**Background**
Hospital cleaning teams need to disinfect wards, theatres and corridors between patients without sending staff into the room. We want a self-driving disinfection robot that treats empty rooms with UV-C light and peroxide mist, and cleans the air while people are present. We are a specialist maker and sell through dealers, whose technicians service it on site with hand tools.

**Goals**
- At least 200 W of UV-C lamps, shining to all sides at work and covered in transit.
- Carry one litre of disinfectant and spend it at up to 400 g an hour, released at least 1.35 m above the floor.
- Drive ahead at 1 m/s and stop short of anything it detects.
- Run three hours between charges at an average draw of 400 W.
- Leave a 600 mm gap beside a bed without room to turn or steer.

**Constraints**
- Within 525 mm square in plan; no taller than 1,250 mm in transit, so that staff see over it.
- No more than 75 kg.
- Ramps of 1:12 and bevelled sills of 10 mm.
- Lamps go out when a person enters. Safety functions to ISO 13849-1, PL d.
- Daily wiping with disinfectant; peroxide mist in the room.
- It docks rear first at our charging station, whose two sprung contacts sit 76 mm apart, 107 mm above the floor and 30 mm out from its face.
- Lamps, filters, battery and wheels can be changed on site.
- 200 a year. Works cost of at most EUR 12,000, with tooling written off over two years.
- We assemble in house and have a general machine and sheet-metal shop. Regular suppliers offer castings, mouldings, extrusions, forming, printing, rubber, springs, coatings, circuit boards and wiring.

---

**A tall job from a short body**

The mist has to leave above 1.35 m, yet the robot may stand only 1.25 m tall in transit. Something must rise. A fixed column fails one limit or the other, so I put the nozzles in a head on a lifting neck with 425 mm of stroke. The robot is 1,133 mm tall stowed and 1,558 mm raised, with the nozzle mouths at about 1,520 mm.

A screw under the neck would be the obvious drive, but the stowed neck's foot stands only 126 mm above the lower deck. The neck's core is wanted for wires and hoses. So a Tr12x3 screw stands beside the neck, between two 20 x 30 mm aluminium posts that carry 15 mm profile rails.

Neck and head should weigh about 6.3 kg, or 62 N. The 30 W motor turns the screw at 3,000 / 7.5 = 400 rpm, which gives 20 mm/s. Its current is limited to 165 N of lift: 165 x 3 / (2π x 0.3) = 263 N mm at the screw. At 30% efficiency the screw holds itself, so there is no brake. The neck hangs 92 mm from the rails, which puts 62 x 0.092 = 5.7 N m on two rail blocks.

The carriage only rests on the nut. Coming down, the neck can press on a hand with no more than its own weight, and a seat switch stops the motor when the nut leaves it. A fork under the nut keeps the neck from being pulled out.

**Lamps that hide**

Bare lamps on the outside would be knocked and wiped. Sliding shutters need somewhere to go: each lamp window takes 44 degrees of the body, and beside the air filters only 19 degrees of wall are left on each side. So the lamps sit on three revolving doors, with painted skin on one face and mirror and two tubes on the other. A half turn shows or hides them. Three more tubes sit in recesses of the neck, which sinks into the body. That makes 9 x 25 = 225 W.

The neck's radius of 73 mm, 5.5 mm of air and a liner of 71.5 mm outside radius set the door pivots 150 mm from the middle. The body comes out at 364 mm across.

A door turns on an upright axis, so its servo carries no weight. I expect 1.8 kg a door; at a radius of about 50 mm that is 0.0045 kg m², and reaching 50 degrees/s in 0.2 s takes 0.02 N m of the 1.5 N m rating. The same rating pushes 1.5 / 0.068 = 22 N at the door's edge, and the 4 N m peak 59 N, so the controller turns the doors only in an empty room. Each door stands on a sealed 6901 bearing. A pin in a half-round slot ends the turn, which protects the lamp cable. That cable runs 371 mm along the axis between two clips and twists 92 degrees each way, or 248 degrees a metre, against a rating of 360.

**Three wheels and a narrow tipping line**

Two driven wheels with castors must steer to get out from beside a bed. Four omni wheels need a fourth drive and a suspension to keep them all on the floor. Three omni wheels move any way and always touch, and the cost aim favours three drives. The price is stability: the tipping line is only 157.5 / 2 = 79 mm from the middle, where four wheels at that radius would give 111 mm.

I estimate the centre of mass at 409 mm, so a wheel lifts at 9.81 x 79 / 409 = 1.9 m/s². The bottom plate is therefore 6 mm steel, and battery and drives sit below the body. The drivers ramp at 1 m/s², but slowing down a 1:12 ramp adds 0.8, and 1.8 is too near that limit on an estimate. They must ramp slower there. Three sprung ball castors, 4 mm off the floor, catch a tilt.

On a 1:12 ramp 65 kg needs 53 N, plus 65 N to accelerate. Ahead, two wheels pull at 30 degrees: 118 / 1.73 x 0.0635 = 4.3 N m each, against 5.7 rated. At 1 m/s they turn at 130 rpm of 150. The gearbox carries no wheel load, as each axle has two 6804 bearings 15 mm apart. Hard braking can put half the weight on one wheel. With 319 N on the outer roller row, 39 mm out, the outer bearing sees 319 x 54 / 15 = 1,150 N, and a 6804 is rated near 4 kN.

Spring brakes of 0.2 N m give 4 N m at each wheel, or 109 N ahead. At 65 kg that is 1.7 m/s², just under the tipping limit, and gearbox friction adds to it, so this stays open until the wheels move out.

**Shells, sheet and a small tooling budget**

Injection moulds for nine large covers, at perhaps EUR 45,000 each, would add 405,000 / 400 = about EUR 1,000 to every robot of the first two years. The covers are vacuum-formed ABS, 2.5 to 3 mm thick, which asks for draft, round corners and one open side. The body's skin is a single rolled and welded aluminium sheet. Doors and neck are extrusions, since their mirror ledges and screw ports run the full length and 325 m of door profile a year justifies a die. Plates and decks are laser-cut and drilled in jigs. Wheel mounts are milled for their bearing seats, and small ducts and blocks are printed in nylon.

**Liquid above electronics**

The litre bottle stands behind a front hatch, because its weight would not help stability in the head. A peristaltic pump feeds nine piezo nozzles in turn and the surplus returns. The nozzles are polypropylene, and no copper or brass touches the liquid, since both break peroxide down. A bund under the bottle and pumps drains into a tray on the lower deck, where a leak sensor stops the pumps.

I buy the scanner, radars, safety relay, contactors, wheel drives, rails, ballasts and two air-cleaning modules. Three radars in the head report on two channels to the safety relay, which opens the lamp contactor. The harness climbs through the decks. An energy chain of 28 mm bend radius takes wires and two hoses to the neck.

**Building and servicing it**

Castors and wheel units go on the bottom plate first, then pillars, battery tray, top plate and electronics. The lift is built on the lower deck and lowered on as one. Neck, liners, upper deck and skin follow, then console, doors and head.

For service, once their leads are unplugged, six screws from below and the two charging contacts free the skirt, bumper ring and sensor band together, which bares the wheels. The rear wheel also needs the contact carrier off, by two more screws. The ring drops past the wheels, so the robot must first be raised 115 mm, on a stand still to be designed. The battery slides out behind a rear cover and a gate, with two screws each. Filters pull out, and tubes unlock by a quarter turn.

**Against the brief**

The model does not yet include the changes asked for below: it still has the 48 Ah pack and the narrower base with its wheels, castors and charging contacts.

- Plan: met, 473 mm long over front bumper and handle, 470 mm wide. The wider base asked for below takes up the full 525 mm.
- Transit height: met, 1,133 mm. Mist height: met, 1,520 mm.
- Mass: 65 kg estimated, about 69 with the changes below. That is only 8% inside the 75, so not shown until it is weighed.
- Lamps: met, 225 W against 200, facing six ways 60 degrees apart, covered in transit. The dose in a room is to be tested.
- Liquid: met, one litre, which fills the bottle almost to its cap. The 400 g an hour is to be tested.
- Speed: met, 1 m/s on the level.
- Stopping: met on the level, 0.43 m with 0.13 s of delay, inside the scanner's 0.7 m field. Missed by a hair down a 1:12 ramp: 0.71 m at 65 kg. At 61 kg it would be about 0.64 m, but until it is weighed the controller holds ramps to 0.9 m/s (0.59 m). For what only the camera or sonars see, range and delay have to be measured.
- Run time: met when new, 25.9 x 48 / 400 = 3.1 h. Missed once the pack has lost 4%. Before release the pack must grow to 3 x 400 / (25.9 x 0.8) = 58 Ah to last until it is worn to 80%. On the same footprint it stands about 62 x 58 / 48 = 75 mm tall, so the top plate and all that stands on it have to go up by 13 mm. The pack adds about 1.6 kg, and the wider base perhaps 2.5 kg more, which lengthens the stops: at 69 kg, 0.9 m/s down the ramp takes about 0.65 m, to be checked on a ramp.
- Bed gap: met, it moves sideways, at 0.15 m/s, with (600 - 473) / 2 = 63.5 mm on each side. The wider base asked for below leaves only (600 - 525) / 2 = 37.5 mm. Safety edges at front and rear alone would leave 64 degrees of each flank bare, just where it meets a bed or a leg. So two edges of 178 degrees run round the whole base, and their 8 mm seams lie on the diagonals. The force of a sideways touch has to be tested.
- Ramp climbing: the drives suffice, with 4.3 of 5.7 N m (4.6 at 69 kg). Starting uphill at 1 m/s² asks 68 N of front wheels that carry about 110 N each, so the slower rate is needed here too; the wheels' grip when starting uphill is to be tested. Sills: about 7 N m of a 14 N m peak by estimate; to be tested. It is not meant for square-edged strips of 10 mm.
- People and PL d: to be validated. Air cleaning: to be tested.
- Wiping and mist: to be tested on finished covers.
- Dock: met, contacts 76 mm apart at 107 mm. They end 12 mm inside the rear bumper's face, within the station's 30 mm reach, and must move out with the wider base.
- Site service: met for lamps, filters and battery, as above; open for the wheels until there is a stand.
- Cost: not costed. Formed covers, three drives and laser-cut plates serve it. Before release, parts, labour and tooling spread over 400 robots must be added up against the EUR 12,000.

Two more weak spots remain. With the neck up, a push of 638 x 79 / 1,500 = 34 N at the head lifts a wheel, and only the castors then hold the robot. Before release wheels and castors must move out as far as the 525 mm allow, with plates, shells, contact carrier and cable runs worked out anew around them, but those 27 mm bring the tipping line only to 184.5 / 2 = 92 mm and the push to 39 N. So the controller raises the neck only in an empty room and lowers it, in 21 s, once the radars see someone, and tests must show that neither a person's push at the head nor hard braking topples it, neck up and down. If one does, the bottom plate needs ballast, within the 75 kg. And the tubes are ordered to 361 mm, because the common 25 W length does not fit the neck, so dealers must stock them.

design.py (build123d, millimetres) builds the pieces and their assembly, and ends with product, the parts list, where each made piece names the folder of its shop programs. Its other words: bodies: what moves as one, the first standing still; joins: how the copies of a body hold; joints: a tree, each at 0 in the pose drawn; stops: copies that meet at the end of a range; couples: gears, screws, belts and cables; rolls: how it runs on the floor; cables: drawn only; order: each copy with the way it comes from, and how far; show: about six seconds of the product at work; along: threaded on before the wire is fixed; slings: cloth or cord fast to two bodies; bends: pressed aside as the other moves; yearly: how many are made in a year; spec: the ratings, loads, sizes and flows of such a product; drives: what moves each axis; tools: tool points with their payload. Part 1 of 5:

FILE: design.py
"""Self-driving disinfection robot: UV-C tubes, ultrasonic mist and plasma filters on a three-wheel omnidirectional base."""

import math
from functools import cache

from build123d import *


# Azimuths count from the front (-y) toward +x. A sector's own frame has x across it and -y outward.
DOORS = (60, 180, 300)
WHEELS = (60, 180, 300)
BAYS = (0, 120, 240)
SIDES = (120, 240)

SEAM = 0.15  # left free on the rims and the free faces of formed shells
SEAT_TIGHT, SHAFT_TIGHT = 0.012, 0.006  # M7 seats and k5 shafts of bearings

# Base shells: corners of the outer face as (radius, height, rounding)
BASE_R, BASE_WALL, SKIRT_WALL = 225, 3, 2.5
PLATE_T, PLATE_R, PLATE_Z = 6, 185, 27
PLATE_TOP = PLATE_Z + PLATE_T
RING_Z, FLANGE_R = PLATE_TOP + SKIRT_WALL, PLATE_R + 1.5
LUG_AT, LUG_W, LUG_T, LUG_R, LUG_SCREW_R, RING_SCREW_R = 36, 12, 5, (169, 199), 176, 192.5  # skirt, ring and band drop off over the wheels
FLOOR_LIGHT_Z, FLOOR_LIGHT_T, FLOOR_LIGHT_HALF, LIGHT_LEAD_R, LIGHT_LEAD_AT, LIGHT_LEAD_D = (19, 27), 2.5, 58, 194, -16, 7
BAND_Z, BAND_TOP, BAND_LAP, BAND_T = 92, 122, 8, 3
BAND_R = BASE_R - BASE_WALL - 0.35
LOWER_DECK_Z, UPPER_DECK_Z, DECK_R = 322, 892, 179
LOWER_DECK_TOP, UPPER_DECK_TOP = LOWER_DECK_Z + PLATE_T, UPPER_DECK_Z + PLATE_T
SKIRT = [(209, 15), (205, RING_Z, 4), (0, RING_Z)]
RING = [(0, RING_Z), (223.9, RING_Z, 13), (BASE_R, BAND_Z)]  # draft of a degree
COWL = [(BASE_R, BAND_TOP), (223.4, 203, 60), (183, 268, 90), (178.6, LOWER_DECK_Z, 5.5), (0, LOWER_DECK_Z)]  # draft of a degree
COWL_OPENING_R, COWL_LUG_R = 173, 13
SERVICE_Y, SERVICE_SCREW_Z, SERVICE_POST_L = 155, 176, 40  # rear cover for battery and boards
REAR_SWITCH_AT, REAR_SWITCH_Z, KEY_NOTCH = 16, 160, 3.2  # main switch and brake release
COWL_DRAFT = math.atan2(BASE_R - COWL[1][0], COWL[1][1] - BAND_TOP)
SERVICE_R, REAR_SWITCH_R = (BASE_R - (z - BAND_TOP) * math.tan(COWL_DRAFT) for z in (SERVICE_SCREW_Z, REAR_SWITCH_Z))
SLOT_Z, SLOT_TOP, SLOT_Y = 208, 234, -54
BROW_R, BROW_AT = 75, (0, -142, 204)
BUMPERS, BUMPER_Z, BUMPER_TOP, BUMPER_R, BUMPER_HALF = (45, 225), 62, 82, 235, 89  # right round, with the seams on the diagonals
SONARS, SONAR_D = (30, 90, 150, 210, 270, 330), 16
CAMERA_HALF = 12
BAND_MID = (BAND_Z + BAND_TOP) / 2

# Wheel units, along the axle from the gearbox's face
WHEEL_D, WHEEL_W, ROLLERS, ROLLER_D = 127, 38, 11, 19
AXLE_Z, MOUNT_R = WHEEL_D / 2, 110
MOUNT_W, MOUNT_L, MOUNT_TOP = 72, 31, 127
AXLE_D, STUB_D, STUB_FROM, COLLAR_FROM = 20, 12, -15, 4
WHEEL_BEARING = (20, 32, 7)  # 6804
SEAT_FROM, BEARING_GAP, RETAINER_T = 9, 8, 3
HUB_FROM, HUB_L, WASHER_T = 38, 30, 3
HUB_KEY, STUB_KEY = (6, 22, 53, 3.5), (4, 14, -6, 2.5)  # DIN 6885: width, length, middle, depth in the shaft
PILOT_D, GEARBOX_PCD, RETAINER_PCD = 50, 70, 44  # 60 mm gearbox flange
MOUNT_FEET, MOUNT_DOWELS, MOUNT_TOP_SCREW = [(-26, 21), (26, 21)], [(-10, 12), (10, 12)], 15.5
DOWEL_HOLES = (6, 6.2)  # one dowel places the mount, the other only keeps it from turning
CASTOR_R, CASTOR_GAP, CASTOR_LIP, CASTOR_BALL = 182, 4, 13, 25.4  # midway between the wheels; the heights of ball and housing over the floor
CASTOR_D, CASTOR_TOP, CASTOR_FLANGE, CASTOR_SCREW_X = 36, 62, (64, 16, 4), 25

# Chassis
PILLARS, PILLAR_R, PILLAR_D = (30, 90, 270, 330), 175, 18
REAR_PILLARS, REAR_PILLAR_W = (138, 222), 16  # the battery slides out between them
REAR_PILLAR_FACE = SERVICE_R - BASE_WALL - SEAM - SERVICE_POST_L
TOP_PLATE_R, TOP_PLATE_Z = 214.5, SLOT_Z - PLATE_T
BATTERY_X, BATTERY_Y, BATTERY_H = 100, (-108, 142), 62
TRAY_T, TRAY_HALF, PAD_T, STRAP_T, STRAP_W, STRAP_Y, STRAP_SCREW_X = 4, 128, 2, 3, 30, 90, 119
TRAY_TOP = MOUNT_TOP + TRAY_T
BATTERY_PLAY, BATTERY_BUFFER, GATE_Z, GATE_W, GATE_T = 1, 30, 141, 14, 4
SCANNER_Y, SCANNER_Z, SCANNER_W = -178, 158, 60
CONTACT_X, CONTACT_D, CONTACT_L, CONTACT_STUD, CONTACT_WAY, SPANNER_HOLE = 38, 20, 14, 11.5, 23, (2, 3)
CARRIER_Y, CARRIER_T, CARRIER_ARM = (189, 209), 12, 12
TERMINAL_X, TERMINAL_T, TERMINAL_H, TERMINAL_FEET, TERMINAL_LUG, LUG_BARREL = (-30, 10), 12, 20, [(-25, 0), (-9, 0)], -17, (8.5, 12)  # from the contact's axis
CARRIER_Z = BAND_MID - TERMINAL_H / 2 - CARRIER_T
BRACKET_T, CAMERA_Y, CAMERA_TOP = 2, -198.5, 120
RISER_AT, RISER_R, RISER_T, RISER_ENDS = 30, 138, 10, (-45, 95)
RISER_FEET, RISER_HEADS = (-30, 75), (-30, 30)
BAY_H = LOWER_DECK_Z - SLOT_Z
STUB_PILLARS, STUB_PILLAR_R = (128, 232), 160
EAR_T, EAR_REACH = 3, 6
DRIVER, COMPUTER, CONTACTOR, CONVERTER, FUSE = (90, 52, 28), (130, 104, 44), (44, 40, 48), (70, 56, 28), (50, 22, 26)
SMALL_WAY, MIDDLE_WAY, LARGE_WAY = 12, 24, 48
BUS, SAFETY_RELAY, REGULATOR, SPEAKER, AIR_SENSOR, RADAR = (66, 26, 26), (90, 45, 70), (74, 56, 32), (44, 44, 22), (52, 36, 24), (50, 20, 34)
CONTROL_BOARD, MIST_BOARD, BOARD_T, BOARD_EDGE, BOARD_LIFT = (160, 104), (124, 56), 1.6, 4, 8
CONTROL_PLUGS = {"door 3": (-67.6, 44), "door 2": (-55.9, 44), "door 1": (-44.2, 44), "neck": (-20.5, 44), "lift": (16, 44), "limits": (33, 44), "pumps": (48, 44), "plasma": (63, 44),
                 "stop": (73, 30), "start": (73, 16), "release": (73, 3), "safety": (73, -22), "guard": (52, -10), "leak": (30, 8), "switched": (4, 13), "lamps": (-72, -18),
                 "floor": (-60, -44), "can": (-44, -44), "servos": (-20, -44), "bumpers": (16, -44), "sensors": (34, -44), "supply": (58, -44)}
MIST_PLUGS = {"bus": (-43, -23), "radars": [(x, -23) for x in (-22, -2, 18)], "light": (35, -23), "fan": (46, -23), "discs": [(x, 23) for x in range(-50, 47, 12)],
              "liquid": [(55, -6), (-55, -6)]}

# Body
BODY_R, BODY_TOP, SKIN_T, SKIN_Z, SKIN_TOP = 182, 955, 1.5, 312, 940
COVER_WALL, DISH_Z, NECK_WAY_R = 2.5, 925.5, 78
SHOULDER = [(BODY_R, SKIN_TOP), (181.6, BODY_TOP, 9), (136, BODY_TOP, 25), (95, DISH_Z, 12), (0, DISH_Z)]
WIPER_R, WIPER_T, WIPER_SCREW_R, LIP_T, LIP_PRESS = 91, 2, 84, 1.5, 0.2
CONSOLE_Y, CONSOLE_HALF, CONSOLE_DRAFT, CONSOLE_FACE_R, CONSOLE_EDGE = -154.5, 99, 20, 500, 12
HATCH_Y, HATCH_Z, HATCH_TOP, HATCH_CORNER = -190, 426, 632, 68
CREASE, FACET_TOP = (-209, 858), 954
STOP_Z, START_Z, BUTTON_HOLE, DIMPLE = 907, 794, 22.3, (20, 8)  # 22 mm panel buttons
LEVEL_Z, LEVEL_SLOT, LEVEL_RECESS, LEVEL_DEPTH, PANE_T = 579, (62, 12), (82, 26), 0.8, 2
HATCH_SCREW = (72, 473)
CONSOLE_BLOCK_Z, CONSOLE_HOOK_Z, CONSOLE_BLOCK_AT, CONSOLE_BLOCK_H, HOOK_LIP = 650, 850, 27.5, 20, 6
CONSOLE_SCREW_AT, CONSOLE_SCREW_Z, CONSOLE_TAB_T, CLINCH_HOLE = 25.5, 620, 4, 4.2  # behind the hatch
FILTER_Z, FILTER_TOP, FILTER_HALF, PULL_GAP = 336, 391, 19, 5
GRILLE_Z, GRILLE_PITCH, GRILLE_HOLE, OUTLET_HOLES, INTAKE_HOLES = 452, 7.5, 6, (10, 11), (12, 7)  # columns and rows
HANDLE_Z, HANDLE_D, HANDLE_WALL, HANDLE_R, HANDLE_Y, HANDLE_HALF, HANDLE_LEG = 908, 20, 2, 198, 30, 70, 18
HANDLE_AT, HANDLE_H, HANDLE_SCREW_X, HANDLE_SEAT_R = 106.5, 24, 8, 189
PLASMA_HALF, PLASMA_R, PLASMA_H, PLEATS_R = 52, (110, 170), 182, (144, 168)
SNOUT_D, SNOUT_R = 22, 179  # the air sensor breathes through a grommet in the skin, which stretches over its snout
DRIP_TRAY, DRIP_WALL, DRAIN_THREAD = [(0, 0), (75, 0, 5), (77, 14)], 1.7, 12
BUND_Z, BUND_R, BUND_HALF, BUND_H, BUND_DRAFT, BUND_SCREW_Z = 414, 176.5, 76, 30, 3, 437
LEAK_SENSOR_R, LEAK_SENSOR_H, LEAK_PROBE = 89, 20, 27

# Lamps: T8 tubes with G13 caps. The common 25 W tube is longer than the neck, so the lamp maker supplies a high-output one to length.
TUBE_D, TUBE_L, PIN_PITCH, HOLDER_T, HOLDER_RISE, HOLDER_SCREW = 26, 361, 12.7, 8, 17, 13.5
LEAD_Z = (TUBE_L + HOLDER_T) / 2

# Doors, about their pivots
PIVOT_R, DOOR_HALF, WINDOW_HALF = 150, 20.9, 21.9
DOOR_L, END_T, DOOR_GAP, DOOR_WALL = 542, 4, 3, 2
PIVOT_SHOULDER = 10  # a door stands on its lower bearing, and has 2 of float under the upper one
DOOR_Z = LOWER_DECK_TOP + PIVOT_SHOULDER + DOOR_L / 2
LAMP_CABLE_D, SLEEVE_BORE, SLEEVE_L, SLEEVE_TIGHT = 5, 6, 28, 0.1  # the cable turns freely in the lower pivot's sleeve
CLIP_W, CLIP_FOOT, CLIP_REACH, CLIP_RISE = 10, 1.6, 10, 4  # P-clip: its cable lies beside the screw and over the seat
DOOR_CLIP_Z, DECK_CLIP_R, CLIP_POST_L = 80, 28, 25
TUBE_X, MIRROR_T, MIRROR_Y = 29, 1, -CLIP_RISE  # a clip on the mirror's back holds the lamp cable on the door's axis
DOOR_PORTS, PIVOT_SCREWS = [(-40, 17), (40, 17)], [(-11, 0), (11, 0)]
RAMP_FROM, RAMP_L, RAMP_ANGLE, RAMP_HALF = 22, 75, 27, 39
PIVOT_BEARING, HOUSING_D, HOUSING_SCREW, HOUSING_FLANGE = (12, 24, 6), 30, 18, 6  # 6901
PIVOT_FLANGE, PIVOT_TIP, PIVOT_BORE, PIVOT_LEAD_IN, TANG_W, TANG_H, TANG_FLOAT = 3, 24, 7, 0.5, 4, 5, 1.5
LINER_R, LINER_T, LINER_HALF, LINER_TABS = 70.5, 1, 102.5, (-55, 55)
BALLAST_Z, BALLAST_HALF, BALLAST_SCREW = 170, 75, 60  # high in the door, which leaves the axis to the lamp cable
DOOR_STOP_R, DOOR_STOP_SLOT, DOOR_STOP_DIP, STOP_PIN = 27, 8, 3, (6, 20, 0.75)  # spring pin ISO 13337: diameter, length, wall

# Lift but for its stroke
STROKE, SCREW_D, LEAD, SCREW_Y = 425, 12, 3, -107
POST_X, POST, POST_L = 32, (20, 30), UPPER_DECK_Z - LOWER_DECK_TOP
REAR_POSTS, REAR_POST_R, REAR_POST_W = (147, 213), 160, 20
POST_BACK, POST_FRONT = SCREW_Y + POST[1] / 2, SCREW_Y - POST[1] / 2
RAIL_Z, RAIL_L, RAIL_HOLES, BLOCK_Z, BLOCK_H = 378, 510, range(393, 880, 80), 847, 16  # MGN15H
BLOCK_HOLES = [(x, z) for x in (-12.5, 12.5) for z in (-12.5, 12.5)]
FOOT_Z, FOOT_T, BACK_H, BACK_T, BACK_HALF = 879, 10, 65, 12, 50
BACK_Y = POST_BACK + BLOCK_H
THRUST_Z, THRUST_H, THRUST_BEARING, TOP_BEARING = 366, 20, (8, 22, 7), (8, 24, 8)  # 608, 628
NUT_SCREWS, NUT_SLIDE_T, MOTOR_PCD, BUFFER_T = [(-13, 0), (13, 0)], 8, 28, 3
NUT_SLIDE, NUT_L, SCREW_WAY = (2 * POST_X - POST[0] - 0.8, POST[1] - 2), 26, 14
FORK_W, FORK_T, FORK_TIP, FORK_SCREW_X, FORK_PLAY = 30, 10, 10, 9, 15
FORK_Z = FOOT_Z - NUT_SLIDE_T - NUT_L - FORK_PLAY - FORK_T / 2
SEAT_SWITCH_Z, SEAT_SWITCH_EAR, SEAT_LEAD_Z = 860, 10, 838
FLAT_Y, BLOCK_L, BLOCK_STEEL, BLOCK_LIFT = 2.5, 59, 43.4, 4  # the block's steel body lies between plastic end caps
SWITCH_Y, SWITCH_GAP, OVERRUN = SCREW_Y - 2, 1.5, 2  # the end of that steel trips a switch this far before the buffer
SWITCHES = (BLOCK_Z - STROKE - BLOCK_STEEL / 2 + OVERRUN, BLOCK_Z + BLOCK_STEEL / 2 - OVERRUN)
CHAIN_AT, CHAIN_R, CHAIN_BEND, CHAIN_T, CHAIN_W = 120, 93, 28, 15, 28
CHAIN_FIXED, CHAIN_MOVING, CHAIN_LOOP, CHAIN_LUG, CHAIN_WALL, STAY_T = 610, 815, 588, 14, 2.5, 3
CRADLE_T, SHELF_Z, CRADLE_TOP = 1.5, 452, 812
BOTTLE, CUP_Z, PUMP_Z, PUMP_EAR, CRADLE_SCREW_Z = (130, 56, 156), 678, 770, 34, 480
BOTTLE_CORNER, BOTTLE_HEEL, BOTTLE_CAP = 16, 14, 10
PUMP_PORT, VALVE_PORT, BARB_D, SPIGOT_L = (0, -32.5, 19), (22, -14, 20), 5, 8
CUP_INLET, CUP_OUTLET, BOTTLE_ELBOW = (12, -19, 20), (42, -14, -16), (7, 4, BOTTLE[2] + BOTTLE_CAP + 5)

# Neck and head
NECK_R, NECK_WALL, NECK_Z, NECK_TOP = 73, 2.2, FOOT_Z + FOOT_T, 1316
RECESS_R, RECESS_FLOOR, RECESS_MOUTH, NECK_MIRROR_T = 39, 19, (33, 65), 0.8
NECK_TUBE_Z, NECK_PORT_R = 1116, 63.5
MIRROR_SCREW_Z, MIRROR_SCREW_OUT, MIRROR_PLAY, NECK_RIB = 98, 9, 0.1, 4  # above and below the tube's middle, on the flanks of the recess
COLLAR_T, COLLAR_SCREW_AT = 12, 33
HEAD_R, HEAD_WALL, LENS_Z, LENS_TOP, DOME_TOP = 165, 3, 1462, 1480, 1534
BOWL_FOOT_R = NECK_R - 1  # with its degree of draft it passes the wiper lip
BOWL = [(BOWL_FOOT_R, NECK_TOP + SEAM), (NECK_R, 1366, 40), (164.5, 1437, 40), (HEAD_R, LENS_Z)]
DOME = [(HEAD_R + 2 * SEAM, LENS_TOP), (HEAD_R, 1492, 15), (112, 1522, 110), (62, DOME_TOP, 20), (0, DOME_TOP)]
BOSSES, BOSS_AT, BOSS_TILT, BOSS_R = range(100, 460, 40), (123, 1521), 23, 26
CAP_R, CAP_H, CAP_WALL = 58, 24, 2
FAN_WAY, FAN_H, CURB_H, CAP_HOLE, CAP_RINGS = 46, 15, 10, 6, ((31, 6, 20), (40, 7, 13), (49, 8, 11))  # radius, holes between two posts, degrees apart
HEAD_POSTS, HEAD_POST_R, HEAD_POST_L = (30, 150, 270), 46, 100
HEAD_PLATE_Z, HEAD_PLATE_T, HEAD_PLATE_R = NECK_TOP + COLLAR_T + HEAD_POST_L, 3, 138
HEAD_PLATE_TOP = HEAD_PLATE_Z + HEAD_PLATE_T
NOZZLE_THREAD, NOZZLE_PITCH, NOZZLE_L, BARB_THREAD, BARB_TAP, BARB_L, BARB_X = 30, 1.5, 24, 10, 11.5, 11, 4.5
NOZZLE_D, NOZZLE_FLANGE, NOZZLE_CAP_THREAD, NOZZLE_RELIEF, NOZZLE_MOUTH = 35, 2, 24, (24.4, 2), (9, 14)
DISC_D, DISC_T, DISC_RING_D, DISC_SEAT_D, DISC_RING, DISC_LEAD_D = 16, 0.7, 20, 20.6, (-7, -4), 3  # 16 mm mesh atomiser in its silicone ring
WELL_D, WELL_Z, PASSAGE_D, PASSAGE_X = 9, -8.5, 2.5, 3.2
LIQUID_SENSOR, HOSE_RISE, HOSE_LOOPS = (18, 16, 25), 20, (80, 96)  # feed and return hose over the head plate
DIFFUSER_R, DIFFUSER_T = HEAD_R - HEAD_WALL - 0.15, 2

PITCH = {3: 0.5, 4: 0.7, 5: 0.8, 6: 1, 8: 1.25}
CLEARANCE = {3: 3.4, 4: 4.5, 5: 5.5, 6: 6.6, 8: 9}
UP, DOWN, FRONT, BACK, RIGHT, LEFT = (0, 0, 1), (0, 0, -1), (0, -1, 0), (0, 1, 0), (1, 0, 0), (-1, 0, 0)
STANDING, HANGING = (Align.CENTER, Align.CENTER, Align.MIN), (Align.CENTER, Align.CENTER, Align.MAX)
CUT, KEEP = Mode.SUBTRACT, Mode.INTERSECT


# ---------------------------------------------------------------- places

def sin(degrees):
    return math.sin(math.radians(degrees))


def cos(degrees):
    return math.cos(math.radians(degrees))


def polar(r, azimuth):
    return (r * sin(azimuth), -r * cos(azimuth))


def outward(azimuth):
    return (*polar(1, azimuth), 0)


def sector(azimuth):
    return Rot(0, 0, azimuth)


def spread(points, azimuths):
    """Points of a sector's frame, repeated at each azimuth."""
    return [(x * cos(a) - y * sin(a), x * sin(a) + y * cos(a)) for a in azimuths for x, y in points]


def square(pcd):
    return spread([(0, pcd / 2)], (45, 135, 225, 315))


def facing(point, axis):
    return Location(Plane(origin=point, z_dir=axis))


def at(points, z, axis=UP):
    return [facing((x, y, z), axis) for x, y in points]


def radial(r, azimuth, z):
    """On a round wall: z points outward and y up."""
    return sector(azimuth) * Pos(0, -r, z) * Rot(90, 0, 0)


def within(frames, places):
    return [frame * place for frame in frames for place in places]


def plan(places):
    return [(p.position.X, p.position.Y) for p in places]


def ears(size):
    """The two screws of a boxed unit."""
    return [Pos(side * (size[0] / 2 + EAR_REACH), 0, EAR_T) for side in (-1, 1)]


def board_holes(size):
    """At the corners, and in the middle of a long side."""
    return [(sx * (size[0] / 2 - BOARD_EDGE), sy * (size[1] / 2 - BOARD_EDGE)) for sx in ((-1, 0, 1) if size[0] > 140 else (-1, 1)) for sy in (-1, 1)]


def over(frame, size, z):
    return within([frame], at(board_holes(size), z))


def perforation(counts, azimuth, z):
    """A staggered field of holes in the body's round."""
    columns, rows = counts
    return [radial(BODY_R, azimuth + math.degrees((i - (columns - 1 - j % 2) / 2) * GRILLE_PITCH / BODY_R), z + (j - (rows - 1) / 2) * GRILLE_PITCH * cos(30))
            for j in range(rows) for i in range(columns - j % 2) if i % (columns - 1 - j % 2) or j % (rows - 1)]


def flank(side, z):
    """On a flank of a lamp recess, looking into it."""
    out = (Vector(RECESS_MOUTH) - Vector(RECESS_FLOOR, RECESS_R)).normalized()
    return facing((side * (RECESS_FLOOR + MIRROR_SCREW_OUT * out.X), -RECESS_R - MIRROR_SCREW_OUT * out.Y, z), (-side * out.Y, -out.X, 0))


FLIP = Rot(0, 180, 0)
AXLES = [radial(MOUNT_R, a, AXLE_Z) for a in WHEELS]
MOUNT_SCREWS = spread([(x, -MOUNT_R - r) for x, r in MOUNT_FEET], WHEELS)
DOWELS = spread([(x, -MOUNT_R - r) for x, r in MOUNT_DOWELS], WHEELS)
TRAY_SCREWS = [polar(MOUNT_R + MOUNT_TOP_SCREW, a) for a in WHEELS]
STRAP_SCREWS = [(side * STRAP_SCREW_X, STRAP_Y) for side in (-1, 1)]
PILLAR_SPOTS = [polar(PILLAR_R, a) for a in PILLARS] + [polar(REAR_PILLAR_FACE - REAR_PILLAR_W / 2, a) for a in REAR_PILLARS]
SERVICE_SCREWS = [radial(SERVICE_R, a, SERVICE_SCREW_Z) for a in REAR_PILLARS]
GATE_SCREWS = [radial(REAR_PILLAR_FACE + GATE_T, a, GATE_Z) for a in REAR_PILLARS]
REAR_SWITCHES = [radial(REAR_SWITCH_R, 180 + side * REAR_SWITCH_AT, REAR_SWITCH_Z) * Rot(-math.degrees(COWL_DRAFT), 0, 0) for side in (1, -1)]
KEY_NOTCHES = within(REAR_SWITCHES, [Pos(0, BUTTON_HOLE / 2)])
LUGS = [a + side * LUG_AT for a in BAYS for side in (-1, 1)]
RING_SCREWS, LUG_SCREWS = ([polar(r, a) for a in LUGS] for r in (RING_SCREW_R, LUG_SCREW_R))
CASTORS = [sector(a) * Pos(0, -CASTOR_R) for a in BAYS]
CASTOR_SCREWS = plan(within(CASTORS, [Pos(side * CASTOR_SCREW_X, 0) for side in (-1, 1)]))
LIGHT_LEADS = [polar(LIGHT_LEAD_R, a + LIGHT_LEAD_AT) for a in BAYS]
CARRIER_SCREWS = [radial(REAR_PILLAR_FACE + CARRIER_ARM, a, CARRIER_Z + CARRIER_T / 2) for a in REAR_PILLARS]
CONTACTS = [facing((side * CONTACT_X, CARRIER_Y[1], BAND_MID), BACK) for side in (1, -1)]
TERMINALS = [Pos(side * CONTACT_X, CARRIER_Y[1] - TERMINAL_T / 2, CARRIER_Z + CARRIER_T) * Rot(0, 0, 90 - 90 * side) for side in (1, -1)]
TERMINAL_SCREWS, CABLE_LUGS = within(TERMINALS, at(TERMINAL_FEET, -CARRIER_T, DOWN)), within(TERMINALS, [Pos(TERMINAL_LUG, 0, TERMINAL_H)])
DRIVERS_AT = [sector(a) * Pos(0, -128, PLATE_TOP) for a in BAYS]
SPEAKER_AT = sector(240) * Pos(0, -72, PLATE_TOP)
BRACKET_SCREWS = [(-14, -134), (14, -134)]
CAMERA_SCREWS = [(-22.5, CAMERA_Y), (22.5, CAMERA_Y)]
SCANNER_SCREWS = [(-22, 22), (22, 22)]
RISERS_AT = [sector(RISER_AT) * Pos(0, -RISER_R, SLOT_Z), sector(-RISER_AT) * Pos(0, -RISER_R, SLOT_Z) * Rot(0, 0, 180)]
STUB_SPOTS = [polar(STUB_PILLAR_R, a) for a in STUB_PILLARS]
BAY_FEET = plan(within(RISERS_AT, [Pos(x, 0) for x in RISER_FEET])) + STUB_SPOTS
BAY_HEADS = plan(within(RISERS_AT, [Pos(x, 0) for x in RISER_HEADS])) + STUB_SPOTS
CHASSIS_WAYS, DRAIN_WAY = [(-142, 50), (142, 50)], (-153, 10)
COMPUTER_AT = Pos(0, -25, SLOT_Z) * Rot(0, 0, 180)
CONTACTOR_AT, LAMP_CONTACTOR_AT, RELAY_AT, CONVERTER_AT, FUSE_AT, BUS_AT = (
    Pos(x, y, SLOT_Z) * Rot(0, 0, 90) for x, y in ((146, -14), (-159, -34), (101, -30), (-108, -28), (100, 76), (-100, 66)))
REGULATORS_AT = [Pos(side * 153, -44, TOP_PLATE_Z) * FLIP for side in (1, -1)]  # the top plate takes their heat
CONTROL_AT = Pos(0, 110, SLOT_Z)  # just inside the service cover
BAY_SCREWS = [frame * ear for frame, size in ((COMPUTER_AT, COMPUTER), (CONTACTOR_AT, CONTACTOR), (LAMP_CONTACTOR_AT, CONTACTOR), (RELAY_AT, SAFETY_RELAY),
                                              (CONVERTER_AT, CONVERTER), (FUSE_AT, FUSE), (BUS_AT, BUS)) for ear in ears(size)]
COWL_SCREWS = [polar(164, a) for a in (0, 100, 260)]
POST_SCREWS = [(sx * POST_X, SCREW_Y + sy * 8) for sx in (-1, 1) for sy in (-1, 1)]
REAR_POST_SPOTS = [polar(REAR_POST_R, a) for a in REAR_POSTS]
PIVOTS = [sector(a) * Pos(0, -PIVOT_R, DOOR_Z) for a in DOORS]
DOOR_STOPS = within(PIVOTS, [Pos(DOOR_STOP_R, 0, DOOR_L / 2 + END_T - DOOR_STOP_DIP)])
LAMP_CABLE_Z = LOWER_DECK_Z - CLIP_POST_L - CLIP_RISE
LAMP_CABLE_RUNS = [[*plan([CONTROL_AT * Pos(*CONTROL_PLUGS[f"door {k + 1}"])]), *corners] for k, corners in enumerate(([(40, -20)], [], [(-120, 30)]))]
DECK_CLIPS = [Location(Plane((*spot, LOWER_DECK_Z - CLIP_POST_L), Vector(run[-1]) - Vector(spot), DOWN)) * Pos(DECK_CLIP_R, CLIP_REACH) for spot, run in zip(plan(PIVOTS), LAMP_CABLE_RUNS)]
DOOR_CLIP = Location(Plane((0, MIRROR_Y, DOOR_CLIP_Z), UP, BACK)) * Pos(0, CLIP_REACH)
LINER_PEGS = spread([((LINER_R + LINER_T / 2) * sin(a), (LINER_R + LINER_T / 2) * cos(a) - PIVOT_R) for a in LINER_TABS], DOORS)
LOWER_HOUSINGS = [sector(a) * Pos(0, -PIVOT_R, LOWER_DECK_TOP) * FLIP for a in DOORS]
UPPER_HOUSINGS = [sector(a) * Pos(0, -PIVOT_R, UPPER_DECK_Z) * Rot(0, 0, 90) for a in DOORS]
TOP_HOUSING = Pos(0, SCREW_Y, UPPER_DECK_Z)
HOUSING_TOP = PLATE_T + HOUSING_FLANGE
HOUSING_SCREWS = [Pos(side * HOUSING_SCREW, 0, HOUSING_TOP) for side in (-1, 1)]
MOTOR_SCREWS = [(x, SCREW_Y + y) for x, y in square(MOTOR_PCD)]
THRUST_SCREWS = [(SCREW_Y + side * 8, THRUST_Z + THRUST_H / 2) for side in (-1, 1)]
THRUST_KEEPERS = [(-14, SCREW_Y), (14, SCREW_Y)]
COUPLING_AT, COUPLING_SCREWS = Pos(0, SCREW_Y, LOWER_DECK_TOP + 5), [facing((0, 9.5, z), BACK) for z in (4, 21)]
BACK_SCREWS = [(x, BACK_Y + BACK_T / 2) for x in (-42, -14, 14, 42)]
SEAT_SWITCH_SCREWS = [facing((side * SEAT_SWITCH_EAR, BACK_Y - EAR_T, SEAT_SWITCH_Z), FRONT) for side in (-1, 1)]
FORK_SCREWS = [facing((side * FORK_SCREW_X, BACK_Y + BACK_T, FORK_Z), BACK) for side in (-1, 1)]
PLASMA_SCREWS = [(-46, -103), (46, -103)]
STAY_X = CHAIN_BEND + CHAIN_T / 2
STAY_SCREWS = [(STAY_X - 14, -CHAIN_R + side * 7) for side in (-1, 1)]
HANGER_SCREWS = [(-STAY_X + 12, -CHAIN_R + side * 7) for side in (-1, 1)]
CHAIN_ENDS = ((1, CHAIN_FIXED), (-1, CHAIN_MOVING))
CHAIN_SCREWS = [[facing((side * STAY_X, y - CHAIN_R, z + CHAIN_LUG / 2), (side, 0, 0)) for y in (-7, 7)] for side, z in CHAIN_ENDS]
CHAIN_STUDS = [facing((-CHAIN_BEND, side * CHAIN_W / 2 - CHAIN_R, CHAIN_MOVING - 6), (0, side, 0)) for side in (-1, 1)]
BODY_WAYS, DECK_WAYS = [(-158, 0), (158, 0)], spread([(15, -94), (-15, -94)], SIDES[1:])
HOSE_WAYS = [(58, -146), *spread([(CHAIN_BEND, -CHAIN_R)], [CHAIN_AT])]
NECK_PORTS = [polar(NECK_PORT_R, a) for a in DOORS]
NECK_BALLAST, NECK_BALLAST_AT = (90, 34, 28), sector(SIDES[1]) * Pos(0, -46, FOOT_Z) * FLIP
WIPER_SCREWS = [polar(WIPER_SCREW_R, a) for a in DOORS]
HANDLES_AT = [sector(HANDLE_AT) * Pos(0, 0, HANDLE_Z), sector(-HANDLE_AT) * Pos(0, 0, HANDLE_Z) * FLIP]
HANDLE_BLOCK_SCREWS = [(-17, -168), (17, -168)]
AIR_SENSOR_AT = sector(SIDES[0]) * Pos(0, -sum(PLASMA_R) / 2, LOWER_DECK_TOP + PLASMA_H)
AIR_PORT = radial(BODY_R, SIDES[0], AIR_SENSOR_AT.position.Z + AIR_SENSOR[2] / 2)
DOOR_ENDS = [Pos(0, 0, DOOR_L / 2), FLIP * Pos(0, 0, DOOR_L / 2)]
TUBE_ENDS = [Pos(0, 0, TUBE_L / 2), FLIP * Pos(0, 0, TUBE_L / 2)]
DOOR_LAMPS = [Pos(side * TUBE_X, MIRROR_Y - 2 * MIRROR_T, 0) for side in (-1, 1)]
NECK_LAMPS = [sector(a) * Pos(0, -RECESS_R - NECK_MIRROR_T, NECK_TUBE_Z) for a in BAYS]
MIRROR_SCREWS = [flank(side, end * MIRROR_SCREW_Z) for side in (-1, 1) for end in (-1, 1)]
RECESSES = [sector(a) * Pos(0, 0, NECK_TUBE_Z) for a in BAYS]
HOLDER_SEAT, HOLDER_LEAD = facing((0, -2.5, HOLDER_SCREW), FRONT), facing((0, 0, HOLDER_T / 2), FRONT)
COLLAR_SCREWS = [a + side * COLLAR_SCREW_AT for a in BAYS for side in (-1, 1)]
BOWL_SCREWS = [radial(BOWL_FOOT_R + 0.2, a, NECK_TOP + COLLAR_T / 2) for a in COLLAR_SCREWS]
HEAD_POST_SPOTS = [polar(HEAD_POST_R, a) for a in HEAD_POSTS]
BOSS_TOPS = [sector(a) * Pos(0, -BOSS_AT[0], BOSS_AT[1]) * Rot(BOSS_TILT, 0, 0) for a in BOSSES]
FAN_SCREWS = [(-20, -20), (20, 20)]
DOME_HOLES = ((BOSS_TOPS, NOZZLE_THREAD + 0.3), (at(FAN_SCREWS, DOME_TOP), CLEARANCE[3]), (at(HEAD_POST_SPOTS, DOME_TOP), CLEARANCE[5]))
DISC_LEAD, NOZZLE_PORTS = facing((0, 11.4, -NOZZLE_L), DOWN), at([(-BARB_X, 0), (BARB_X, 0)], -NOZZLE_L, DOWN)
PASSAGES, PASSAGE_L = at([(-PASSAGE_X, 0), (PASSAGE_X, 0)], WELL_Z), WELL_Z + NOZZLE_L - BARB_TAP
RADARS_AT = [sector(a) * Pos(0, -120, HEAD_PLATE_TOP) for a in BAYS]
LIQUID_SENSORS_AT = [sector(a) * Pos(0, -r, HEAD_PLATE_TOP) * Rot(0, 0, 90) for a, r in zip((35, 150), HOSE_LOOPS)]
LEAK_SENSOR_AT = sector(270) * Pos(0, -LEAK_SENSOR_R, LOWER_DECK_TOP)
BUND_AT = Pos(0, POST_FRONT, BUND_Z) * Rot(BUND_DRAFT, 0, 0)  # its back lies flat on the posts, so its floor falls to the drain
BUND_SCREWS, BUND_DRAIN = [facing((side * POST_X, POST_FRONT - DRIP_WALL, BUND_SCREW_Z), FRONT) for side in (1, -1)], Pos(0, -38, DRIP_WALL)
MIST_BOARD_AT, HEAD_WAY = Pos(-12, 0, HEAD_PLATE_TOP) * Rot(0, 0, -90), (56, 0)  # the board lies clear of what may drip from the nozzles
FACE_TILT = math.degrees(math.atan2(HATCH_Y - CREASE[0], CREASE[1] - HATCH_TOP))
FACET_TILT = math.degrees(math.atan2(CONSOLE_Y - CREASE[0], FACET_TOP - CREASE[1]))
FACE = Pos(0, HATCH_Y, HATCH_TOP) * Rot(90 + FACE_TILT, 0, 0)
FACET = Pos(0, *CREASE) * Rot(90 - FACET_TILT, 0, 0)
START_AT = FACE * Pos(0, (START_Z - HATCH_TOP) / cos(FACE_TILT), 0)
STOP_AT = FACET * Pos(0, (STOP_Z - CREASE[1]) / cos(FACET_TILT), -DIMPLE[1])
HATCH_YAW = math.degrees(math.asin(HATCH_SCREW[0] / CONSOLE_FACE_R))
HATCH_SCREWS = [Pos(0, HATCH_Y + CONSOLE_FACE_R) * radial(CONSOLE_FACE_R, side * HATCH_YAW, HATCH_SCREW[1]) for side in (1, -1)]


# ---------------------------------------------------------------- features

def outline(corners):
    """A sketch through corners (x, y), rounded where one is (x, y, radius)."""
    if sum(a[0] * b[1] - a[1] * b[0] for a, b in zip(corners, corners[1:] + corners[:1])) < 0:
        corners = corners[::-1]
    with BuildSketch() as sketch:
        Polygon(*[c[:2] for c in corners], align=None)
        for c in corners:
            if len(c) == 3 and c[2] > 0:
                fillet(sketch.vertices().sort_by_distance((c[0], c[1], 0))[0], c[2])
    return sketch.sketch


def inset(corners, t):
    """The open line that runs t to the left of these corners."""
    ways = [(Vector(b[:2]) - Vector(a[:2])).normalized() for a, b in zip(corners, corners[1:])]
    moved = []
    for c, before, after in zip(corners, ways[:1] + ways, ways + ways[-1:]):
        p = Vector(c[:2]) + Vector(UP).cross(before + after) * (t / (1 + before.dot(after)))
        moved.append((p.X, p.Y, *[r - math.copysign(1, before.cross(after).Z) * t for r in c[2:]]))
    return moved


def strip(corners, t):
    """The section of a wall or a bent sheet: t thick to the left of its corners."""
    return outline(corners + inset(corners, t)[::-1])


def mirrored(half):
    return half + [(-c[0], *c[1:]) for c in half[::-1]]


def slab(x, y, z, mode=Mode.ADD):
    with Locations((sum(x) / 2, sum(y) / 2, sum(z) / 2)):
        Box(abs(x[1] - x[0]), abs(y[1] - y[0]), abs(z[1] - z[0]), mode=mode)


def rod(d, z0, z1, spots=((0, 0),), mode=Mode.ADD):
    with Locations(*[(x, y, z0) for x, y in spots]):
        Cylinder(d / 2, z1 - z0, align=STANDING, mode=mode)


def turned(corners, mode=Mode.ADD):
    revolve(Plane.XZ * outline(corners), Axis.Z, mode=mode)


def swept(corners, azimuth, half, mode=Mode.ADD):
    """A section (radius, height) turned from half before an azimuth to half past it."""
    revolve(sector(azimuth - 90 - half) * (Plane.XZ * outline(corners)), Axis.Z, 2 * half, mode=mode)


def ring_section(r0, r1, z0, z1):
    return [(r0, z0), (r1, z0), (r1, z1), (r0, z1)]


def bush_section(bore, d, length, edge=0.3):
    r0, r1 = bore / 2, d / 2
    return [(r0 + edge, 0), (r1, 0), (r1, length), (r0 + edge, length), (r0, length - edge), (r0, edge)]


def drilled(places, d, depth):
    with Locations(*places):
        Cylinder(d / 2, depth, align=HANGING, mode=CUT)


def pierced(places, d, reach):
    """Holes through a curved wall."""
    with Locations(*places):
        Cylinder(d / 2, 2 * reach, mode=CUT)


def tapped(places, d, depth):
    """Blind threads, drilled three pitches deeper."""
    drilled(places, d, depth)
    drilled(places, round(d - PITCH[d], 1), depth + 3 * PITCH[d])


def countersunk(places, d, depth):
    drilled(places, CLEARANCE[d], depth)
    with Locations(*places):
        Cone(CLEARANCE[d] / 2, 1.12 * d, 1.12 * d - CLEARANCE[d] / 2, align=HANGING, mode=CUT)


def cased(size, corner=3):
    """The case of a boxed unit, with an ear at each end."""
    extrude(outline([(sx * size[0] / 2, sy * size[1] / 2, corner) for sx, sy in ((1, 1), (-1, 1), (-1, -1), (1, -1))]), size[2])
    slab((-size[0] / 2 - 2 * EAR_REACH + 1, size[0] / 2 + 2 * EAR_REACH - 1), (-7, 7), (0, EAR_T))
    drilled(ears(size), CLEARANCE[4], EAR_T)


def finned(size, depth, pitch=6):
    with Locations((0, 0, size[2])):
        with GridLocations(pitch, 1, int(size[0] / pitch) - 2, 1):
            Box(pitch / 2, size[1], depth, align=HANGING, mode=CUT)


def hexagon(across, z0, z1, mode=Mode.ADD):
    extrude(Pos(0, 0, z0) * outline([polar(across / 2 / cos(30), a) for a in range(30, 390, 60)]), z1 - z0, mode=mode)


# ---------------------------------------------------------------- standard parts

@cache
def make_cap_screw(d, length):
    head = {3: 5.5, 4: 7, 5: 8.5, 6: 10, 8: 13}[d] / 2
    with BuildPart() as part:
        turned([(0, -length), (0.39 * d, -length), (d / 2, 0.11 * d - length), (d / 2, 0), (head, 0), (head, 0.9 * d), (head - 0.1 * d, d), (0, d)])
        hexagon({3: 2.5, 4: 3, 5: 4, 6: 5, 8: 6}[d], 0.45 * d, d, CUT)
    return part.part


@cache
def make_button_screw(d, length):
    head, high = {3: 5.7, 4: 7.6, 5: 9.5, 6: 10.5, 8: 14}[d] / 2, 0.55 * d
    with BuildPart() as part:
        turned([(0, -length), (0.39 * d, -length), (d / 2, 0.11 * d - length), (d / 2, 0), (head, 0), (head, 0.15 * high), (0.75 * head, 0.65 * high), (0.45 * head, high), (0, high)])
        hexagon({3: 2, 4: 2.5, 5: 3, 6: 4, 8: 5}[d], 0.4 * high, high, CUT)
    return part.part


@cache
def make_flat_screw(d, length):
    with BuildPart() as part:
        turned([(0, -length), (0.39 * d, -length), (d / 2, 0.11 * d - length), (d / 2, -0.62 * d), (1.12 * d, 0), (0, 0)])
        hexagon({3: 2, 4: 2.5, 5: 3, 6: 4}[d], -0.44 * d, 0, CUT)
    return part.part


@cache
def make_set_screw(d, length):
    with BuildPart() as part:
        turned([(0, -length), (0.31 * d, -length), (d / 2, 0.19 * d - length), (d / 2, 0), (0, 0)])
        hexagon(d / 2, -2.5, 0, CUT)
    return part.part


@cache
def make_insert():
    with BuildPart() as part:
        turned(ring_section(1.5, INSERT_D / 2, -INSERT_L, 0))
    return part.part


@cache
def make_clinch_nut():
    with BuildPart() as part:
        turned([(1.5, -0.9), (CLINCH_HOLE / 2, -0.9), (CLINCH_HOLE / 2, 0), (3.15, 0), (3.15, 1.5), (1.5, 1.5)])
    return part.part


@cache
def make_clinch_stud(d, length):
    with BuildPart() as part:
        turned([(0, 0), (d / 2, 0), (d / 2, length - 0.11 * d), (0.39 * d, length), (0, length)])
    return part.part


@cache
def make_nut(d, across, high):
    with BuildPart() as part:
        hexagon(across, 0, high)
        rod(d, 0, high, mode=CUT)
    return part.part


@cache
def make_lock_nut():
    with BuildPart() as part:
        hexagon(7, 0, 3.2)
        rod(6.2, 3.2, 5)
        rod(4, 0, 5, mode=CUT)
    return part.part


@cache
def make_inner_ring(bore, outside, width):
    with BuildPart() as part:
        turned(ring_section(bore / 2, (bore + 0.32 * (outside - bore)) / 2 - 0.05, 0, width))
    return part.part


@cache
def make_outer_ring(bore, outside, width):
    """With its balls and seals."""
    seal, land = (bore + 0.32 * (outside - bore)) / 2, (outside - 0.32 * (outside - bore)) / 2
    with BuildPart() as part:
        turned([(seal, 0.3), (land, 0.3), (land, 0), (outside / 2, 0), (outside / 2, width), (land, width), (land, width - 0.3), (seal, width - 0.3)])
    return part.part


@cache
def make_spacer(d, length, across, stud):
    """Hexagon spacer, male below and female above."""
    with BuildPart() as part:
        hexagon(across, 0, length)
        rod(d, -stud, 0)
        drilled([Pos(0, 0, length)], d, min(length - 1.5, 3 * d))
    return part.part


@cache
def make_dowel():
    with BuildPart() as part:
        rod(6, 0, 12)
        chamfer(part.edges().filter_by(GeomType.CIRCLE), 0.6)
    return part.part


@cache
def make_spring_pin(d, length, wall):
    """Drawn as fitted: free, it stands 0.5 over its hole."""
    r = d / 2
    with BuildPart() as part:
        turned([(r - wall, 0), (r - 0.4, 0), (r, 0.8), (r, length - 0.8), (r - 0.4, length), (r - wall, length)])
        slab((0, r), (-0.2, 0.2), (0, length), CUT)
    return part.part

@cache
def make_key(width, length):
    with BuildPart() as part:
        with BuildSketch(Plane.XZ):
            SlotOverall(length, width, rotation=90)
        extrude(amount=-width)
    return part.part


@cache
def make_buffer():
    with BuildPart() as part:
        rod(10, -BUFFER_T, 0)
    return part.part


@cache
def make_grommet(hole, length, wall=1.5):
    """Drawn as fitted: free, its ribs stand 0.6 over the hole."""
    with BuildPart() as part:
        r = hole / 2 + 0.02
        turned([(r - wall, -length), (r - 0.3, -length), (r, 0.6 - length), (r, 0), (r + 2, 0), (r + 2, 1.5), (r - wall, 1.5)])
    return part.part


@cache
def make_cable_clip():
    """Drawn as fitted: shut and empty, its lining is 0.5 narrower than the cable."""
    loop = facing((0, -CLIP_REACH, CLIP_RISE), RIGHT)
    with BuildPart() as part:
        slab((-CLIP_W / 2, CLIP_W / 2), (-CLIP_REACH, 0), (0, CLIP_FOOT))
        rod(CLIP_W, 0, CLIP_FOOT)
        with Locations(loop):
            Cylinder(CLIP_RISE, CLIP_W)
        pierced([loop], LAMP_CABLE_D, CLIP_W)
        rod(CLEARANCE[4], 0, CLIP_FOOT, mode=CUT)
    return part.part


@cache
def make_flange_insert():
    with BuildPart() as part:
        turned([(2, -2), (5, -2), (5, 0), (3.1, 0), (3.1, BASE_WALL - 0.3), (2, BASE_WALL - 0.3)])
    return part.part


# ---------------------------------------------------------------- wheel units

@cache
def make_wheel_mount():
    foot, top, seat = PLATE_TOP - AXLE_Z, MOUNT_TOP - AXLE_Z, WHEEL_BEARING[1] / 2
    with BuildPart() as part:
        slab((-MOUNT_W / 2, MOUNT_W / 2), (foot, top), (0, MOUNT_L))
        turned([(0, 0), (PILOT_D / 2 + 0.55, 0), (PILOT_D / 2 + 0.05, 0.5), (PILOT_D / 2 + 0.05, 3.5), (seat - 1.5, 3.5), (seat - 1.5, SEAT_FROM), (seat, SEAT_FROM),
                (seat, MOUNT_L - 0.5), (seat + 0.5, MOUNT_L), (0, MOUNT_L)], CUT)
        tapped(at(square(GEARBOX_PCD), 0, DOWN), 5, 10)
        tapped(at(square(RETAINER_PCD), MOUNT_L), 4, 9)
        tapped([facing((x, foot, z), FRONT) for x, z in MOUNT_FEET], 8, 16)
        for (x, z), d in zip(MOUNT_DOWELS, DOWEL_HOLES):
            drilled([facing((x, foot, z), FRONT)], d, 8)
        tapped([facing((0, top, MOUNT_TOP_SCREW), BACK)], 4, 11)
    return part.part


@cache
def make_axle():
    stub, seat, collar, end = STUB_D / 2 - 0.01, (AXLE_D + SHAFT_TIGHT) / 2, 11.75, HUB_FROM + HUB_L - 0.5
    with BuildPart() as part:
        turned([(0, STUB_FROM), (stub - 0.5, STUB_FROM), (stub, STUB_FROM + 0.5), (stub, COLLAR_FROM), (collar, COLLAR_FROM), (collar, SEAT_FROM),
                (seat, SEAT_FROM), (seat, end - 0.8), (seat - 0.8, end), (0, end)])
        tapped([Pos(0, 0, end)], 8, 15)
        for (width, length, middle, depth), d in ((HUB_KEY, AXLE_D), (STUB_KEY, STUB_D)):
            with BuildSketch(Plane.XZ.offset(depth - d / 2)):
                with Locations((0, middle)):
                    SlotOverall(length, width, rotation=90)
            extrude(amount=-width, mode=CUT)
    return part.part


@cache
def make_inner_spacer():
    with BuildPart() as part:
        turned(bush_section(AXLE_D + 0.1, 23.5, BEARING_GAP))
    return part.part


@cache
def make_outer_spacer():
    with BuildPart() as part:
        turned(bush_section(28.5, WHEEL_BEARING[1] - 0.1, BEARING_GAP))
    return part.part


@cache
def make_hub_spacer():
    with BuildPart() as part:
        turned(bush_section(AXLE_D + 0.1, 23.5, HUB_FROM - MOUNT_L))
    return part.part


@cache
def make_bearing_retainer():
    with BuildPart() as part:
        with BuildSketch():
            RectangleRounded(44, 44, 6)
            Circle(14.3, mode=CUT)
        extrude(amount=RETAINER_T)
        drilled(at(square(RETAINER_PCD), RETAINER_T), CLEARANCE[4], RETAINER_T)
    return part.part


@cache
def make_wheel_washer():
    with BuildPart() as part:
        turned(ring_section(4.25, 14, 0, WASHER_T))
    return part.part


ROLLER_ROWS = [Pos(0, 0, ROLLER_D / 2), Pos(0, 0, WHEEL_W - ROLLER_D / 2) * Rot(0, 0, 180 / ROLLERS)]
ROLLER_R = (WHEEL_D - ROLLER_D) / 2
ROLLER_SEATS = [sector(k * 360 / ROLLERS) * Pos(0, -ROLLER_R) for k in range(ROLLERS)]


@cache
def make_roller_row():
    """One row of the omni wheel's barrels. Each spins on its own pin; they are drawn as one ring."""
    half = 10.5
    with BuildPart() as barrel:
        with BuildSketch():
            with Locations((0, -ROLLER_R)):
                Circle(WHEEL_D / 2)
            Rectangle(2 * half, ROLLER_D, align=(Align.CENTER, Align.MIN), mode=KEEP)
        revolve(axis=Axis.X)
    with BuildPart() as part:
        Torus(ROLLER_R, 1.5)
        with Locations(*ROLLER_SEATS):
            add(barrel.part)
    return part.part


@cache
def make_wheel_hub():
    with BuildPart() as part:
        for row in ROLLER_ROWS:
            with Locations(row):
                Cylinder(ROLLER_R + 5, 7)
            with Locations(*within([row], ROLLER_SEATS)):
                Box(22, ROLLER_D + 1.5, 8, mode=CUT)
            with Locations(row):
                Torus(ROLLER_R, 1.55, mode=CUT)
        rod(56, 0, HUB_L)
        rod(32, HUB_L, WHEEL_W, mode=CUT)
        rod(AXLE_D + 0.02, 0, HUB_L, mode=CUT)
        slab((-HUB_KEY[0] / 2, HUB_KEY[0] / 2), (0, AXLE_D / 2 + 2.8), (0, HUB_L), CUT)
    return part.part


@cache
def make_gearbox():
    with BuildPart() as part:
        with BuildSketch():
            RectangleRounded(60, 60, 4)
        extrude(amount=-8)
        rod(PILOT_D, 0, 3)
        rod(52, -44, -8)
        turned([(0, 3), (12.05, 3), (12.05, -12), (21, -12), (21, -40), (4.05, -40), (4.05, -44), (0, -44)], CUT)
        drilled(at(square(GEARBOX_PCD), 0), CLEARANCE[5], 8)
    return part.part


@cache
def make_gearbox_output():
    """The planets and their carrier, with its keyed hollow shaft."""
    with BuildPart() as part:
        turned([(0, 3), (12, 3), (12, -12.1), (20.8, -12.1), (20.8, -39.9), (7.1, -39.9), (7.1, -26.8), (0, -26.8)])
        rod(STUB_D, STUB_FROM - 1, 3, mode=CUT)
        slab((-STUB_KEY[0] / 2, STUB_KEY[0] / 2), (0, STUB_D / 2 + 1.8), (STUB_FROM - 1, 3), CUT)
    return part.part


@cache
def make_wheel_rotor():
    """Sun gear, magnet rotor, brake disc and code disc on one shaft."""
    with BuildPart() as part:
        rod(8, -91, -27)
        for d, z0, z1 in ((14, -39.9, -27), (35, -67, -49), (36, -80, -77), (24, -90, -89)):
            rod(d, z0, z1)
    return part.part


@cache
def make_wheel_stator():
    with BuildPart() as part:
        turned([(4.05, -44), (29, -44, 1), (29, -72, 2), (4.05, -72), (4.05, -68), (18, -68), (18, -48), (4.05, -48)])
    return part.part


@cache
def make_wheel_brake():
    with BuildPart() as part:
        turned([(4.2, -72), (24, -72), (24, -85, 1), (4.2, -85), (4.2, -80.2), (18.5, -80.2), (18.5, -76.8), (4.2, -76.8)])
    return part.part


@cache
def make_wheel_encoder():
    with BuildPart() as part:
        turned([(13, -85), (18, -85), (18, -94, 2), (0, -94), (0, -92), (13, -92)])
    return part.part


@cache
def make_castor():
    """Its ball gives 7 against a spring of 15 to 120 N, and so rides over a sill of 10; pushed home, it stops a tilt before the skirt touches. Drawn as one piece."""
    r, lip, (length, width, t) = CASTOR_D / 2, CASTOR_BALL / 2 + 0.5, CASTOR_FLANGE
    with BuildPart() as part:
        turned([(0, CASTOR_LIP), (lip, CASTOR_LIP), (r, CASTOR_LIP + r - lip), (r, CASTOR_TOP - 1), (r - 1, CASTOR_TOP), (0, CASTOR_TOP)])
        with Locations((0, 0, CASTOR_GAP + CASTOR_BALL / 2)):
            Sphere(CASTOR_BALL / 2)
        with BuildSketch(Plane.XY.offset(PLATE_Z)):
            SlotOverall(length, width)
        extrude(amount=-t)
        drilled([Pos(side * CASTOR_SCREW_X, 0, PLATE_Z) for side in (-1, 1)], CLEARANCE[5], t)
    return part.part


# ---------------------------------------------------------------- chassis

def castor_fork(grow):
    """The tongue of the bottom plate that a castor's flange lies under."""
    return outline(mirrored([(CASTOR_FLANGE[0] / 2 + grow, CASTOR_D), (CASTOR_FLANGE[0] / 2 + grow, -CASTOR_FLANGE[1] / 2 - grow, 4 + grow)]))


@cache
def make_bottom_plate():
    with BuildPart() as part:
        rod(2 * PLATE_R, 0, PLATE_T)
        for a in WHEELS:
            well = -MOUNT_R - HUB_FROM + 3
            extrude(sector(a) * outline(mirrored([(62, -PLATE_R - 5), (62, well, 4)])), PLATE_T, mode=CUT)
        for castor in CASTORS:
            extrude(castor * castor_fork(0), PLATE_T)
            with BuildSketch():
                with Locations(castor * Pos(0, -5)):
                    SlotCenterToCenter(10, CASTOR_D + 0.6, rotation=90)
            extrude(amount=PLATE_T, mode=CUT)
        for spots, d in ((MOUNT_SCREWS, CLEARANCE[8]), (DOWELS, 6), (PILLAR_SPOTS, CLEARANCE[6]), ([DRAIN_WAY], SMALL_WAY), (plan([SPEAKER_AT]), 34),
                         (CASTOR_SCREWS, 5), (LUG_SCREWS + plan(within(DRIVERS_AT, ears(DRIVER)) + within([SPEAKER_AT], ears(SPEAKER))), 4)):
            drilled(at(spots, PLATE_T), d, PLATE_T)
    return part.part
